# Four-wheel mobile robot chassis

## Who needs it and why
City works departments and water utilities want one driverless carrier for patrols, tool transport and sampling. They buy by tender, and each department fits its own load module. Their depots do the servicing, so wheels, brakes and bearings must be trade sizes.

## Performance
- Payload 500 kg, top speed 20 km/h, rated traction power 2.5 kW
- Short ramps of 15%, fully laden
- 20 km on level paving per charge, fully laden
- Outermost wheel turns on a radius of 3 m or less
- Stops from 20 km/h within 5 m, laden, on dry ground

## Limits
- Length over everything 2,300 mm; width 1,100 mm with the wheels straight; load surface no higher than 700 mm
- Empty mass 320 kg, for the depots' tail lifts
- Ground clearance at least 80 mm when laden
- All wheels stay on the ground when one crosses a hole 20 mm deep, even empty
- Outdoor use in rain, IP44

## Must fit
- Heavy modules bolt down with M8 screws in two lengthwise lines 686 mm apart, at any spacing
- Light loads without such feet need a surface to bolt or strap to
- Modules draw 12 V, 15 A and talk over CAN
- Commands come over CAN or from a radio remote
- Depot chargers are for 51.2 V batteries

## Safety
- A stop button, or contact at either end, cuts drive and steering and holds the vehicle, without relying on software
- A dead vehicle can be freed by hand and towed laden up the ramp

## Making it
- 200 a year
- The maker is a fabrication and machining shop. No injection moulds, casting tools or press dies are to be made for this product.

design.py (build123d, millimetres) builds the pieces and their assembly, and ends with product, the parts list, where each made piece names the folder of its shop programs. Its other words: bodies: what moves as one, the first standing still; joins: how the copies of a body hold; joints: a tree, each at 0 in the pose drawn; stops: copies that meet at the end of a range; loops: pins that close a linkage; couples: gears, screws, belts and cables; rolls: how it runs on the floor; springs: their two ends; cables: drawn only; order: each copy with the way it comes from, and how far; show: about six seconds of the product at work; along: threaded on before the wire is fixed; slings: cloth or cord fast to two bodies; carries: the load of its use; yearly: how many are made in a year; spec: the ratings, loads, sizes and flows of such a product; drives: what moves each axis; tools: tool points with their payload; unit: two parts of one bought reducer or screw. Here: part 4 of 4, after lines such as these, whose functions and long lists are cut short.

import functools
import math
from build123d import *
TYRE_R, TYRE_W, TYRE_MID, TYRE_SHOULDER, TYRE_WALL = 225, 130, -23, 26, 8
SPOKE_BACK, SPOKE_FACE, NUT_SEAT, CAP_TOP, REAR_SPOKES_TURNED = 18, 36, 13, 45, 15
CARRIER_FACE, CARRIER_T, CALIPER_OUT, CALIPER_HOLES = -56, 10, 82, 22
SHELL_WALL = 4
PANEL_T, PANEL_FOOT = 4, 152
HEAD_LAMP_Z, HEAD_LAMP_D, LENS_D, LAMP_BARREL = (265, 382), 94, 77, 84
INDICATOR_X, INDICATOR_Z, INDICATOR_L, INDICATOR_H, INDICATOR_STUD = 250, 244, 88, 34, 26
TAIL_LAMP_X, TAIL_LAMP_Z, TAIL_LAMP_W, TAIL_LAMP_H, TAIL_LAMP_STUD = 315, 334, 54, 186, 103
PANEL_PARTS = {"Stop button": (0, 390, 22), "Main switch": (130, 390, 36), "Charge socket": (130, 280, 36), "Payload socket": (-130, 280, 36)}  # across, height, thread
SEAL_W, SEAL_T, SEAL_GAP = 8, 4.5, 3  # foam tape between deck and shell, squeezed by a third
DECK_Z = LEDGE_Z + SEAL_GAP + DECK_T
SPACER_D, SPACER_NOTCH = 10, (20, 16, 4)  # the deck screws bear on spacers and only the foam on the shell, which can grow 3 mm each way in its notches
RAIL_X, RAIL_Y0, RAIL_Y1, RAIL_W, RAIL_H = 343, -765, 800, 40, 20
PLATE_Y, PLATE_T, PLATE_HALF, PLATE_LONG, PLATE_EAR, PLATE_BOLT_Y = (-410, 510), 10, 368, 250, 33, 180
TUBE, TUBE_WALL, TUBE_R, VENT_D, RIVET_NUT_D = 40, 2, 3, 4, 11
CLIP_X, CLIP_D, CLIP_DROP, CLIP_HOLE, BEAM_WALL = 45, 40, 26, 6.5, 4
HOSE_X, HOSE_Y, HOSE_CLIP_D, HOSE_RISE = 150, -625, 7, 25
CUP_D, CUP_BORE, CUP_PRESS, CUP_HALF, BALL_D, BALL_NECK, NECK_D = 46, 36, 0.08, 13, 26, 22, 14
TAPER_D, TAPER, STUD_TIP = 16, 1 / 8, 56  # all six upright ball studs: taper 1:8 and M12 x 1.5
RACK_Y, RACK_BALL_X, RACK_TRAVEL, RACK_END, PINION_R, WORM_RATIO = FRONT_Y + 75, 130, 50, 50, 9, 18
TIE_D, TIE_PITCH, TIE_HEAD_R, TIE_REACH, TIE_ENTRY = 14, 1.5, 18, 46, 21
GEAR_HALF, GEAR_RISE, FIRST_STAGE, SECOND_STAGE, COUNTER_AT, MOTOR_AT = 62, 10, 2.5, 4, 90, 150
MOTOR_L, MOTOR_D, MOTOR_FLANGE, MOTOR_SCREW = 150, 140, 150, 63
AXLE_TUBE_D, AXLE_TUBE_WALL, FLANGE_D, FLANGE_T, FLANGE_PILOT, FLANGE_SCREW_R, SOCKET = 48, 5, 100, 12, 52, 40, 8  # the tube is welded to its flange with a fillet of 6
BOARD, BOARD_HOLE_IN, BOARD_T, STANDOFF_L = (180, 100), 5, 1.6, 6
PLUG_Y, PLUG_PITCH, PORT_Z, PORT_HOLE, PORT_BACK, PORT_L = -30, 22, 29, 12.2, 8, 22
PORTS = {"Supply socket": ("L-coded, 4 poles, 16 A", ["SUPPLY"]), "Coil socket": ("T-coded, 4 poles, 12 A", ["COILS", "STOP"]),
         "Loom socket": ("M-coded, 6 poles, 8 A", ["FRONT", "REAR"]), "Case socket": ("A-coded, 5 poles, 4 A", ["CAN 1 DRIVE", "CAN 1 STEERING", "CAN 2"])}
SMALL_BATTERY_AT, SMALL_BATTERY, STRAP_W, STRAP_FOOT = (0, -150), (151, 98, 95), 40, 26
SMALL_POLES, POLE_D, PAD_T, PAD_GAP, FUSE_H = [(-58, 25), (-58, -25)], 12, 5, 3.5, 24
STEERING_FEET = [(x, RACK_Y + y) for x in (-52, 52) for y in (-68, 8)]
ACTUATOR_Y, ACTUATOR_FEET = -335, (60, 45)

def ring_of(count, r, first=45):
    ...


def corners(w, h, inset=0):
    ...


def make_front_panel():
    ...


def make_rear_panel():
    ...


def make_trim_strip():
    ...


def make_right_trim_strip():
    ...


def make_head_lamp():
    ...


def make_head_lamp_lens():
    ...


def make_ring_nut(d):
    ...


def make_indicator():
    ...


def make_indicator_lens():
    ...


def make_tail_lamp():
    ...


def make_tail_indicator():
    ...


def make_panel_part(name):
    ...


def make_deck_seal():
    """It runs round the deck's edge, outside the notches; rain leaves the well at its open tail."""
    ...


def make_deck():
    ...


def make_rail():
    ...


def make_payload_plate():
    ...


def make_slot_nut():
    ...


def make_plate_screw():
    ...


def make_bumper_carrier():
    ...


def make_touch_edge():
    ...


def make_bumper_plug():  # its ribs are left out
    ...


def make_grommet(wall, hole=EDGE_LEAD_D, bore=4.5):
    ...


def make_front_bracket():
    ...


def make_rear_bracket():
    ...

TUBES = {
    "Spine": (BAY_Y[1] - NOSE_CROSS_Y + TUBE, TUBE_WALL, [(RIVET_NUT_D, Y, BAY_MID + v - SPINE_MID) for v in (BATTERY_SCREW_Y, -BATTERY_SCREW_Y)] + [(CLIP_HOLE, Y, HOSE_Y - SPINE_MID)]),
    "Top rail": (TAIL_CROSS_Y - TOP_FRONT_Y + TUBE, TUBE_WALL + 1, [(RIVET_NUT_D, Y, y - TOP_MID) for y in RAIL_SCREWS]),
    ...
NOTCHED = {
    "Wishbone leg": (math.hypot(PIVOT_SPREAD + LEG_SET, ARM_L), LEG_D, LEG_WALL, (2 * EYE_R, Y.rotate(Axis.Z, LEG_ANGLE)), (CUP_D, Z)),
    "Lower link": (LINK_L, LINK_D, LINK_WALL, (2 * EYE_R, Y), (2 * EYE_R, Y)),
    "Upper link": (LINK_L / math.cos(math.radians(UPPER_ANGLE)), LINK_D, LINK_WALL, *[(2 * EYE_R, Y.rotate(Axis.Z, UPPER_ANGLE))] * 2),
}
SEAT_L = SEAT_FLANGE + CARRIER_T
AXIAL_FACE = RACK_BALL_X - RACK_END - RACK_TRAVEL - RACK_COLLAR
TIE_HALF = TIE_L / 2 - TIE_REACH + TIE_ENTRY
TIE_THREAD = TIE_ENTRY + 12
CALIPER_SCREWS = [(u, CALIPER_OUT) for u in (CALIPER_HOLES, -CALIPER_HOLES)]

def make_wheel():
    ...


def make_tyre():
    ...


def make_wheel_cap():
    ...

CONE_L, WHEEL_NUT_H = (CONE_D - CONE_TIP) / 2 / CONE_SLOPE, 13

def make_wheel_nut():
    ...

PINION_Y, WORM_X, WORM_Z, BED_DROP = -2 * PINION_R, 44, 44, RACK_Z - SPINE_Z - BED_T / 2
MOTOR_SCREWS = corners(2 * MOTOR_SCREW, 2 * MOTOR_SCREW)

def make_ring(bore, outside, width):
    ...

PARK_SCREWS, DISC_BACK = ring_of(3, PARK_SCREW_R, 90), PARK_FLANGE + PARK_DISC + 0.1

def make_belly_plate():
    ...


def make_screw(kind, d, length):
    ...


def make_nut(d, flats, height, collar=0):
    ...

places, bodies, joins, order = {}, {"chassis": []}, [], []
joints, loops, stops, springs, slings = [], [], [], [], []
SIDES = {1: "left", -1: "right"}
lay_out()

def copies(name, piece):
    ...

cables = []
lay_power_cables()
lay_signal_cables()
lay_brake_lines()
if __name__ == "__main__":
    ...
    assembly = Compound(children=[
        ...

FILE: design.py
        *copies("Front panel", make_front_panel()),  # Front panel
        *copies("Head lamp", make_head_lamp()),  # Head lamp
        *copies("Head lamp lens", make_head_lamp_lens()),  # Head lamp lens
        *copies("Lamp nut", make_ring_nut(LAMP_BARREL)),  # Lamp nut
        *copies("Indicator", make_indicator()),  # Indicator
        *copies("Indicator lens", make_indicator_lens()),  # Indicator lens
        *copies("Trim strip", make_trim_strip()),  # Trim strip
        *copies("Right trim strip", make_right_trim_strip()),  # Right trim strip
        *copies("Lock nut M5", make_nut(5, 8, 4.7, 1.5)),  # Lock nut M5
        *copies("Panel grommet", make_grommet(PANEL_T)),  # Panel grommet
        *copies("Tapping screw", make_screw("TAPPING", 4.2, 13)),  # Tapping screw
        *copies("Rear panel", make_rear_panel()),  # Rear panel
        *copies("Tail lamp", make_tail_lamp()),  # Tail lamp
        *copies("Tail indicator", make_tail_indicator()),  # Tail indicator
        *copies("Stop button", make_panel_part("Stop button")),  # Stop button
        *copies("Panel nut M22", make_ring_nut(22)),  # Panel nut M22
        *copies("Main switch", make_panel_part("Main switch")),  # Main switch
        *copies("Panel nut M36", make_ring_nut(36)),  # Panel nut M36
        *copies("Charge socket", make_panel_part("Charge socket")),  # Charge socket
        *copies("Payload socket", make_panel_part("Payload socket")),  # Payload socket
        *copies("Skirt screw", make_screw("TAPPING", 4.2, 19)),  # Skirt screw
        *copies("Belly plate", make_belly_plate()),  # Belly plate
        *copies("Deck spacer", make_ring(6.4, SPACER_D, SHELL_WALL + SEAL_GAP)),  # Deck spacer
        *copies("Deck seal", make_deck_seal()),  # Deck seal
        *copies("Deck", make_deck()),  # Deck
        *copies("Deck screw", make_screw("ISO7380", 6, 20)),  # Deck screw
        *copies("Rail", make_rail()),  # Rail
        *copies("Rail screw", make_screw("ISO7380", 8, 20)),  # Rail screw
        *copies("Slot nut", make_slot_nut()),  # Slot nut
        *copies("Payload plate", make_payload_plate()),  # Payload plate
        *copies("Plate screw", make_plate_screw()),  # Plate screw
        *copies("Bumper carrier", make_bumper_carrier()),  # Bumper carrier
        *copies("Front bracket", make_front_bracket()),  # Front bracket
        *copies("Grommet", make_grommet(TUBE_WALL)),  # Grommet
        *copies("Touch edge", make_touch_edge()),  # Touch edge
        *copies("Bumper plug", make_bumper_plug()),  # Bumper plug
        *copies("Rear bracket", make_rear_bracket()),  # Rear bracket
        *copies("Wheel", make_wheel()),  # Wheel
        *copies("Tyre", make_tyre()),  # Tyre
        *copies("Wheel cap", make_wheel_cap()),  # Wheel cap
        *copies("Wheel nut", make_wheel_nut()),  # Wheel nut
    ])


def made(name, material, finish, **more):
    return {name: {"folder": name.lower().replace(" ", "_"), "material": material, "finish": finish, **more}}


def bought(what, finish, material, grams, threads=()):
    return {"bought": what, "finish": finish, "material": material, "grams": grams, **({"threads": list(threads)} if threads else {})}


def thread(male, d, pitch, z0, z1, spots=((0, 0),)):
    return [{"male": male, "d": d, "pitch": pitch, "from": [x, y, z0], "to": [x, y, z1]} for x, y in spots]


S235, S355, C45, SHEET_ALU, HARD_ALU = "mild steel S235", "structural steel S355", "steel C45", "aluminium 5052-H32", "aluminium 6061-T6"
BLACK, ZINC, ALU = "#1c1c1e paint", "zinc steel", "aluminium"
GEARBOX = "transaxle gearbox 10:1, two helical stages and open bevel differential, 450 N m"
MOTOR = "permanent-magnet traction motor 48 V 2.5 kW, 11.5 N m rated, 45 N m peak, with encoder, IP65"
PARKING_BRAKE = "spring-applied parking brake 12 V 30 W, 45 N m, with steel friction flange, sealing ring and latching hand release, IP65"
STEERING = "electric steering rack with worm gearbox 18:1, servo motor 12 V 350 W, driver and absolute encoder, CAN with 120 ohm termination, IP65"
WHEEL = "alloy wheel 12 x 4.25, PCD 100, with tubeless tyre 130/55-12 and cap"
CALIPER = "fixed two-piston brake caliper with pads, port M10 x 1"
AXIAL_JOINT, TIE_END, BALL_JOINT = "axial ball joint 26, M14 x 1.5", "tie rod end 26, M14 x 1.5 left-hand, stud with taper 1:8 and M12 x 1.5", "press-in ball joint 26, stud with taper 1:8 and M12 x 1.5"
DAMPERS = {"Front": "coil-over damper 350 mm, spring 240 N/mm with tender spring, collar set to 740 N at this length, with bump rubber",
           "Rear": "coil-over damper 342 mm, spring 100 N/mm with tender spring, collar set to 400 N at this length, with bump rubber"}  # empty it rides as drawn; 500 kg take 15 in front and 14 behind

pieces = {
    **{k: v for name in ("Shell", "Nose skirt", "Tail skirt", "Side skirt") for k, v in made(name, "ABS", "#f4f4f2 paint").items()},
    **{k: v for name in ("Side strip", "End strip", "Window rim", "Skirt block") for k, v in made(name, "ABS", "#f4f4f2 plastic").items()},
    **made("Front panel", "ABS", "#1c1c1c plastic"), **made("Rear panel", SHEET_ALU, BLACK), **made("Trim strip", "acrylic", "#c8102e plastic"), **made("Right trim strip", "acrylic", "#c8102e plastic"),
    **made("Deck", SHEET_ALU, "#2a2a2c paint"), **made("Rail", "aluminium 6063-T6", ALU), **made("Payload plate", HARD_ALU, "#6c6c6e paint"),
    **made("Bumper carrier", S235, "#3c3c3e paint"), **made("Front bracket", S355, BLACK), **made("Rear bracket", S355, BLACK),
    **{k: v for name in TUBES for k, v in made(name, S355, BLACK).items()},
    **{k: v for name in ("End plate", "Steering bed", "Eye", "Ball cup", "Caliper plate", "Axle flange", "Signal shelf", "Power shelf", "Battery tray", "Battery strap", "Belly plate", "Link sleeve", "Front bulkhead", "Rear bulkhead", "Shelf tab") for k, v in made(name, S235, BLACK).items()},
    **{k: v for name in (*NOTCHED, "Axle tube", "Clevis", "Damper bridge", "Knuckle", "Steering arm", "Link plate", "Stop pin", "Tow lug") for k, v in made(name, S355, BLACK).items()},
    **made("Shell tab", S235, BLACK), **made("Bearing housing", S235, BLACK), **made("Stub axle", S355, BLACK),
    **made("Stabiliser bar", "alloy steel 42CrMo4", BLACK), **made("Half shaft", "alloy steel 42CrMo4", "blackened steel"),
    **made("Front hub", C45, ZINC), **made("Rear hub", C45, ZINC), **made("Hub spacer", C45, ZINC), **made("Axle spacer", C45, ZINC), **made("Taper seat", C45, ZINC),
    **made("Tie rod", C45, ZINC, threads=[t for way in (1, -1) for t in thread(True, TIE_D, TIE_PITCH, way * TIE_HALF, way * (TIE_HALF - TIE_THREAD))]),
    **made("Controller case", HARD_ALU, ALU), **made("Controller lid", SHEET_ALU, ALU), **made("Controller gasket", "foam", "black rubber"), **made("Controller board", "FR4", "green plastic"),
    "Head lamp": bought("LED head lamp 12 V 15 W with white halo ring and keyed plug, IP67", "white plastic", "PC", 260, thread(True, LAMP_BARREL, 2, 0, -20)),
    "Head lamp lens": bought("LED head lamp 12 V 15 W with white halo ring and keyed plug, IP67", "#8d8084 plastic", "PC", 25),
    "Lamp nut": bought("ring nut M84 x 2", "black plastic", "PA6", 14, thread(False, LAMP_BARREL, 2, 0, 7)),
    "Indicator": bought("LED indicator 12 V 2 W with keyed plug, IP67", "#1c1c1c plastic", "PC", 45, thread(True, 5, 0.8, 0, -14, [(INDICATOR_STUD, 0), (-INDICATOR_STUD, 0)])),
    "Indicator lens": bought("LED indicator 12 V 2 W with keyed plug, IP67", "#e0a838 plastic", "PC", 12),
    "Tail lamp": bought("LED tail and brake lamp with indicator 12 V 5 W and keyed plug, IP67", "#e0142e plastic", "PC", 170, thread(True, 5, 0.8, 0, -14, [(0, TAIL_LAMP_STUD), (0, -TAIL_LAMP_STUD)])),
    "Tail indicator": bought("LED tail and brake lamp with indicator 12 V 5 W and keyed plug, IP67", "#f5b800 plastic", "PC", 80),
    **{name: bought(what, finish, "PA6", grams, thread(True, PANEL_PARTS[name][2], 1.5, 0, -22)) for name, what, finish, grams in (
        ("Stop button", "emergency stop button 22 mm, two break contacts 10 A, closed back with keyed plug, IP65", "red plastic", 70), ("Main switch", "battery isolator switch 60 V 200 A with two keyed, touch-proof plug-in poles, IP67", "red plastic", 180),
        ("Charge socket", "charge socket 60 V 30 A with cap and keyed plug at its back, IP67", "black plastic", 90), ("Payload socket", "payload socket 12 V 15 A and CAN, with cap and keyed plug at its back, IP67", "black plastic", 80))},
    **{f"Panel nut M{d}": bought(f"ring nut M{d} x 1.5", "black plastic", "PA6", 5, thread(False, d, 1.5, 0, 7)) for d in (22, 36)},
    "Touch edge": bought("self-adhesive safety switch edge 35 x 26, 12 V, with 8k2 end resistor and end caps, IP65", "#454547 rubber", "rubber EPDM", 620),
    **{name: bought(f"grommet for a hole of 8 and a wall of {wall}", "black rubber", "rubber EPDM", 1) for name, wall in (("Grommet", TUBE_WALL), ("Panel grommet", PANEL_T))},
    "Loom grommet": bought("membrane grommet for a hole of 46 and a wall of 1.5", "black rubber", "rubber EPDM", 6),
    "Bumper plug": bought("ribbed tube plug 30 x 20", "#3c3c3e plastic", "LDPE", 4),
    "Slot nut": bought("slot nut 8, M8", ZINC, "steel", 16, thread(False, 8, 1.25, 2, -6)),
    "Plate screw": bought("mushroom head socket screw M8 x 20", "chrome", "stainless steel 304", 20, thread(True, 8, 1.25, 0, -20)),
    **{name: bought(f"push-mount clip {d} mm, for a hole of 6.5 and a wall of {wall}", "black plastic", "PA6", grams) for name, d, wall, grams in (("Loom clip", CLIP_D, TUBE_WALL, 5), ("Beam clip", CLIP_D, BEAM_WALL, 5), ("Hose clip", HOSE_CLIP_D, TUBE_WALL, 2))},
    "Circlip": {**bought("circlip DIN 471 36 x 1.75", "blackened steel", "spring steel", 5), "flexible": True},
    "Deck spacer": bought("spacer 6.4 x 10 x 7", ZINC, "steel", 2.5),
    "Deck seal": bought("self-adhesive closed-cell foam tape 8 x 4.5, 4.9 m", "black rubber", "foam", 25),
    "Battery pad": bought("self-adhesive foam tape 40 x 5", "black rubber", "foam", 2),
    "Terminal fuse": bought("battery terminal fuse 12 V 100 A, with its cover and screw M5", "red plastic", "PA6", 30, thread(True, 5, 0.8, 0, -7)),
    "Pole boot": bought("battery pole boot 12", "black rubber", "rubber EPDM", 3),
    "Thin nut M14 LH": bought("thin nut ISO 8675 M14 x 1.5, left-hand", ZINC, "steel", 12, thread(False, TIE_D, TIE_PITCH, 0, 7)),
    "Lock nut M12": bought("flange lock nut DIN 6926 M12 x 1.5", ZINC, "steel", 24, thread(False, 12, 1.5, 0, 12)),
    "Rivet nut": bought("flush rivet nut M8", ZINC, "steel", 6, thread(False, 8, 1.25, 0, -16)),
    "Bush": bought("flanged rubber bush 16 x 26 x 22, 80 Shore A", "black rubber", "rubber NR", 11), "Bush sleeve": bought("bush sleeve 10.2 x 16 x 46", ZINC, "steel", 43),
    "Ball socket": bought(BALL_JOINT, ZINC, "steel", 150), "Ball stud": bought(BALL_JOINT, "steel", "alloy steel 42CrMo4", 120, thread(True, 12, 1.5, BALL_NECK + SEAT_L - 1, STUD_TIP)),
    "Tie rod end": bought(AXIAL_JOINT, ZINC, "steel", 140, thread(False, TIE_D, TIE_PITCH, -TIE_REACH, TIE_ENTRY + 6 - TIE_REACH)),
    "Tie rod stud": bought(AXIAL_JOINT, "steel", "alloy steel 42CrMo4", 125, thread(True, TIE_D, TIE_PITCH, AXIAL_FACE, AXIAL_FACE + 18)),
    "Tie rod end LH": bought(TIE_END, ZINC, "steel", 170, [{"male": False, "d": TIE_D, "pitch": TIE_PITCH, "from": [TIE_REACH, 0, 0], "to": [TIE_REACH - TIE_ENTRY - 6, 0, 0]}]),
    "Tie rod stud LH": bought(TIE_END, "steel", "alloy steel 42CrMo4", 120, thread(True, 12, 1.5, BALL_NECK + SEAT_L - 1, STUD_TIP)),
    **{f"{end} {part}": bought(what, finish, material, grams) for end, what in DAMPERS.items() for part, finish, material, grams in (
        ("damper body", BLACK, "steel", 850), ("damper rod", "chrome", "steel", 420), ("spring", "#303032 paint", "spring steel", 800), ("bump rubber", "black rubber", "rubber NR", 20))},
    "Wheel": bought(WHEEL, "#d0d2d4 paint", "aluminium A356", 4300), "Tyre": bought(WHEEL, "#3e3e40 rubber", "rubber NR", 3800), "Wheel cap": bought(WHEEL, "#dcdee0 paint", "ABS", 20),
    "Wheel stud": bought("knurled wheel stud M12 x 1.5 x 43", ZINC, "steel", 45, thread(True, 12, 1.5, 0, NUT_SEAT + 15)),
    "Wheel nut": bought("wheel nut M12 x 1.5 with 60 degree cone, 17 across flats", "chrome", "steel", 28, thread(False, 12, 1.5, -CONE_L, WHEEL_NUT_H)),
    "Brake disc": bought("brake disc 200 x 6, PCD 100", "#58585a paint", "cast iron", 1450),
    "Caliper": bought(CALIPER, "#38383a paint", "aluminium A356", 620, thread(False, 8, 1.25, CARRIER_FACE, CARRIER_FACE + 12, CALIPER_SCREWS)), "Brake pad": bought(CALIPER, "dark grey paint", "steel", 55),
    "Steering housing": bought(STEERING, ALU, "aluminium A380", 1700, thread(False, 8, 1.25, -BED_DROP, 14 - BED_DROP, [(x, y - RACK_Y) for x, y in STEERING_FEET])),
    "Rack": bought(STEERING, "steel", "steel", 600, [{"male": False, "d": TIE_D, "pitch": TIE_PITCH, "from": [s * (RACK_BALL_X - AXIAL_FACE), 0, 0], "to": [s * (RACK_BALL_X - AXIAL_FACE - 22), 0, 0]} for s in SIDES]),
    "Rack boot": bought(STEERING, "black rubber", "rubber CR", 30), "Steering pinion": bought(STEERING, "steel", "steel", 450),
    "Steering motor": bought(STEERING, BLACK, "steel", 1500), "Steering rotor": bought(STEERING, "steel", "steel", 950),
    "Gear case": bought(GEARBOX, ALU, "aluminium A380", 1900, thread(False, 8, 1.25, GEAR_HALF, GEAR_HALF - 17, ring_of(4, FLANGE_SCREW_R, 45 - GEAR_RISE))),
    "Gear case motor side": bought(GEARBOX, ALU, "aluminium A380", 2400, thread(False, 8, 1.25, -GEAR_HALF, 17 - GEAR_HALF, ring_of(4, FLANGE_SCREW_R, 45 - GEAR_RISE)) + thread(False, 8, 1.25, -GEAR_HALF, 16 - GEAR_HALF, [(MOTOR_AT + u, v) for u, v in MOTOR_SCREWS])),
    **{name: bought(GEARBOX, "steel", "steel", grams) for name, grams in (("Differential", 3300), ("Countershaft", 1150), ("Input pinion", 380), ("Side gear", 150), ("Spider gear", 55), ("Differential bearing", 150), ("Countershaft bearing", 65), ("Input bearing", 70))},
    "Shaft seal": bought(GEARBOX, "black rubber", "rubber NBR", 10), "Input seal": bought(GEARBOX, "black rubber", "rubber NBR", 4),
    "Motor housing": bought(MOTOR, ALU, "aluminium A380", 2900, thread(False, 6, 1, MOTOR_L, MOTOR_L - 14, PARK_SCREWS)),
    "Motor stator": bought(MOTOR, "copper", "steel", 5600), "Motor rotor": bought(MOTOR, "steel", "steel", 2800), "Motor bearing": bought(MOTOR, "steel", "steel", 105), "Motor encoder": bought(MOTOR, "green plastic", "FR4", 25),
    "Brake coil": bought(PARKING_BRAKE, ZINC, "steel", 1900), "Pressure plate": bought(PARKING_BRAKE, "steel", "steel", 550), "Friction disc": bought(PARKING_BRAKE, "dark grey paint", "steel", 220),
    "Brake flange": bought(PARKING_BRAKE, "steel", "steel", 450), "Brake seal": bought(PARKING_BRAKE, "black rubber", "rubber NBR", 16), "Release lever": bought(PARKING_BRAKE, ZINC, "steel", 170),
    "Brake actuator": bought("electro-hydraulic brake actuator 12 V 200 W with tandem master cylinder, reservoir and pressure sensor, CAN, IP65", ALU, "aluminium A380", 3900, thread(False, 8, 1.25, 0, 14, corners(2 * ACTUATOR_FEET[0], 2 * ACTUATOR_FEET[1]))),
    "Battery": bought("LiFePO4 battery 51.2 V 50 Ah in a sealed IP67 case, with management board, 175 A fuse, protection and thermistors, touch-proof sealed sockets and two handles", "#242426 paint", "steel", 28000),
    "Auxiliary battery": bought("sealed lead-acid battery 12 V 12 Ah, poles M5", "black plastic", "ABS", 3700, thread(False, 5, 0.8, SMALL_BATTERY[2] + 8, SMALL_BATTERY[2] - 2, SMALL_POLES[:1])),
    "Motor controller": bought("traction motor controller 48 V 275 A, CAN with 120 ohm termination, IP65", ALU, "aluminium A380", 2600),
    "Contactor box": bought("distribution box with fuse 150 A, contactor 48 V 200 A, precharge circuit, 12 V main relay, steering relay 70 A and branch fuses, IP65", "dark grey plastic", "PA6-GF30 V0", 1700),
    "Converter": bought("DC converter 48 V to 13.8 V 600 W, potted, IP67", ALU, "aluminium A380", 1200),
    "Receiver": bought("remote control receiver 12 V 2 W, CAN, IP65", "black plastic", "ABS", 180), "Telematics unit": bought("telematics unit 12 V 4 W, CAN, IP65", "grey plastic", "ABS", 240),
    "Standoff": bought("male-female spacer M3 x 6", "brass", "brass C360", 1, thread(True, 3, 0.5, 0, -5) + thread(False, 3, 0.5, STANDOFF_L, 0.8)),
    **{name: bought(f"keyed panel socket M12 x 1, {rating}, for rear mounting, with seal and pigtail, IP67", "nickel", "brass C360", 18, thread(True, 12, 1, 0, PORT_L)) for name, (rating, plugs) in PORTS.items()},
    "Socket nut": bought("thin nut M12 x 1, 15 across flats", "nickel", "brass C360", 2, thread(False, 12, 1, 0, 3)),
    "Key": bought("parallel key DIN 6885 A 8 x 7 x 50", "steel", "steel C45", 21),
    "Axle washer": bought("washer DIN 6340 17 x 45 x 6", ZINC, "steel", 64),
    **{f"Bearing 6205 {ring}": bought("sealed ball bearing 6205-2RS", "steel", "bearing steel 100Cr6", grams) for ring, grams in (("inner", 40), ("outer", 90))},
    **{f"Bearing {size} {ring}": bought(f"tapered roller bearing {size} X", "steel", "bearing steel 100Cr6", grams) for size, masses in (("32006", (110, 60)), ("32005", (70, 40))) for ring, grams in zip(("inner", "outer"), masses)},
    "Hub seal": bought("shaft seal DIN 3760 40 x 55 x 7", "black rubber", "rubber NBR", 16), "Grease cap": bought("grease cap 47", ZINC, "steel", 50),
    # Screws that go into a tapped hole, rivet nut or clinch nut are set with thread locker.
    **{name: {"bought": size} for name, size in (
        ("Pivot bolt", "ISO4017 M10x70"), ("Lock nut M10", "ISO7040 M10"), ("Hub washer", "ISO7089 M20"), ("Stub nut", "ISO10511 M20x1.5"), ("Lock nut M8", "ISO7040 M8"), ("Bar bolt", "ISO4017 M8x55"), ("Thin nut M14", "ISO4035 M14x1.5"), ("Axle nut", "ISO10511 M16x1.5"),
        ("Bolt M8", "ISO4017 M8x20"), ("Screw M8", "ISO4762 M8x20"), ("Screw M8x25", "ISO4762 M8x25"), ("Brake screw", "ISO4762 M6x60"), ("Screw M5", "ISO4762 M5x10"), ("Lid screw", "ISO4762 M5x12"), ("Screw M3", "ISO7045 M3x6"),
        ("Lock nut M5", "ISO7040 M5"), ("Clinch nut", "CLINCH M5"), ("Tapping screw", "TAPPING 4.2x13"), ("Skirt screw", "TAPPING 4.2x19"), ("Rail screw", "ISO7380 M8x20"))},
    "Deck screw": {"bought": "ISO7380 M6x20", "finish": "blackened steel"},
}

RATIO = FIRST_STAGE * SECOND_STAGE
WHEEL_SPEED = round(math.degrees(20e6 / 3600 / TYRE_R))  # 20 km/h
RACK_FORCE = round(3.2 * WORM_RATIO * 0.6 / (PINION_R / 1000))
product = {
    "name": "Four-wheel drive-by-wire robot chassis",
    "yearly": 200,
    "pieces": pieces, "bodies": bodies, "joins": joins, "joints": joints, "loops": loops, "stops": stops, "springs": springs, "slings": slings,
    "couples": [
        {"follows": "steering pinion", "drive": "steering", "ratio": -math.degrees(1 / PINION_R), "between": ["Steering pinion-1", "Rack-1"], "unit": True},
        {"follows": "steering motor", "drive": "steering pinion", "ratio": WORM_RATIO, "between": ["Steering rotor-1", "Steering pinion-1"], "unit": True},
        # As in a straight run; in a curve the spider gears let the two wheels differ
        *[{"follows": f"rear {side} wheel", "drive": "differential", "ratio": 1, "between": [f"Side gear-{k}", "Spider gear-1"], "unit": True} for k, side in enumerate(SIDES.values(), 1)],
        {"follows": "countershaft", "drive": "differential", "ratio": -SECOND_STAGE, "between": ["Countershaft-1", "Differential-1"], "unit": True},
        {"follows": "traction motor", "drive": "countershaft", "ratio": -FIRST_STAGE, "between": ["Input pinion-1", "Countershaft-1"], "unit": True},
    ],
    "drives": [
        {"joint": "differential", "by": ["Motor stator-1", "Motor rotor-1"], "rated": round(11.5 * RATIO * 0.9), "peak": round(45 * RATIO * 0.9), "speed": WHEEL_SPEED, "brake": True},
        {"joint": "steering", "by": ["Steering motor-1", "Steering rotor-1"], "rated": RACK_FORCE, "peak": round(1.5 * RACK_FORCE), "speed": round(1050 / 60 / WORM_RATIO * math.tau * PINION_R)},
    ],
    "rolls": {"along": [0, -1, 0], "wheels": [[f"{end} {side} wheel", f"Tyre-{2 * i + j + 1}"] for i, end in enumerate(("front", "rear")) for j, side in enumerate(SIDES.values())], "driven_by": "rear left wheel"},
    "tools": [{"on": "Payload plate-1", "at": [0, sum(PLATE_Y) / 2, DECK_Z + RAIL_H + PLATE_T], "payload_kg": 500}],  # both plates share the load
    "carries": [{"on": ["Payload plate-1", "Payload plate-2"], "newtons": 4900}],
    "cables": cables,
    "order": order,
    "show": [
        {"light": True, "seconds": 0.3}, {"move": {"differential": 240}, "seconds": 1.5}, {"move": {"steering": -RACK_TRAVEL}, "seconds": 0.9}, {"move": {"steering": RACK_TRAVEL}, "seconds": 1.6},
        {"move": {"steering": 0}, "seconds": 0.9}, {"move": {"differential": 0}, "seconds": 1.5},
    ],
    "spec": {"size": [2068, 970, 610], "grams": 288000, "volts": 51.2, "watts": 2500, "ip": 44},
}
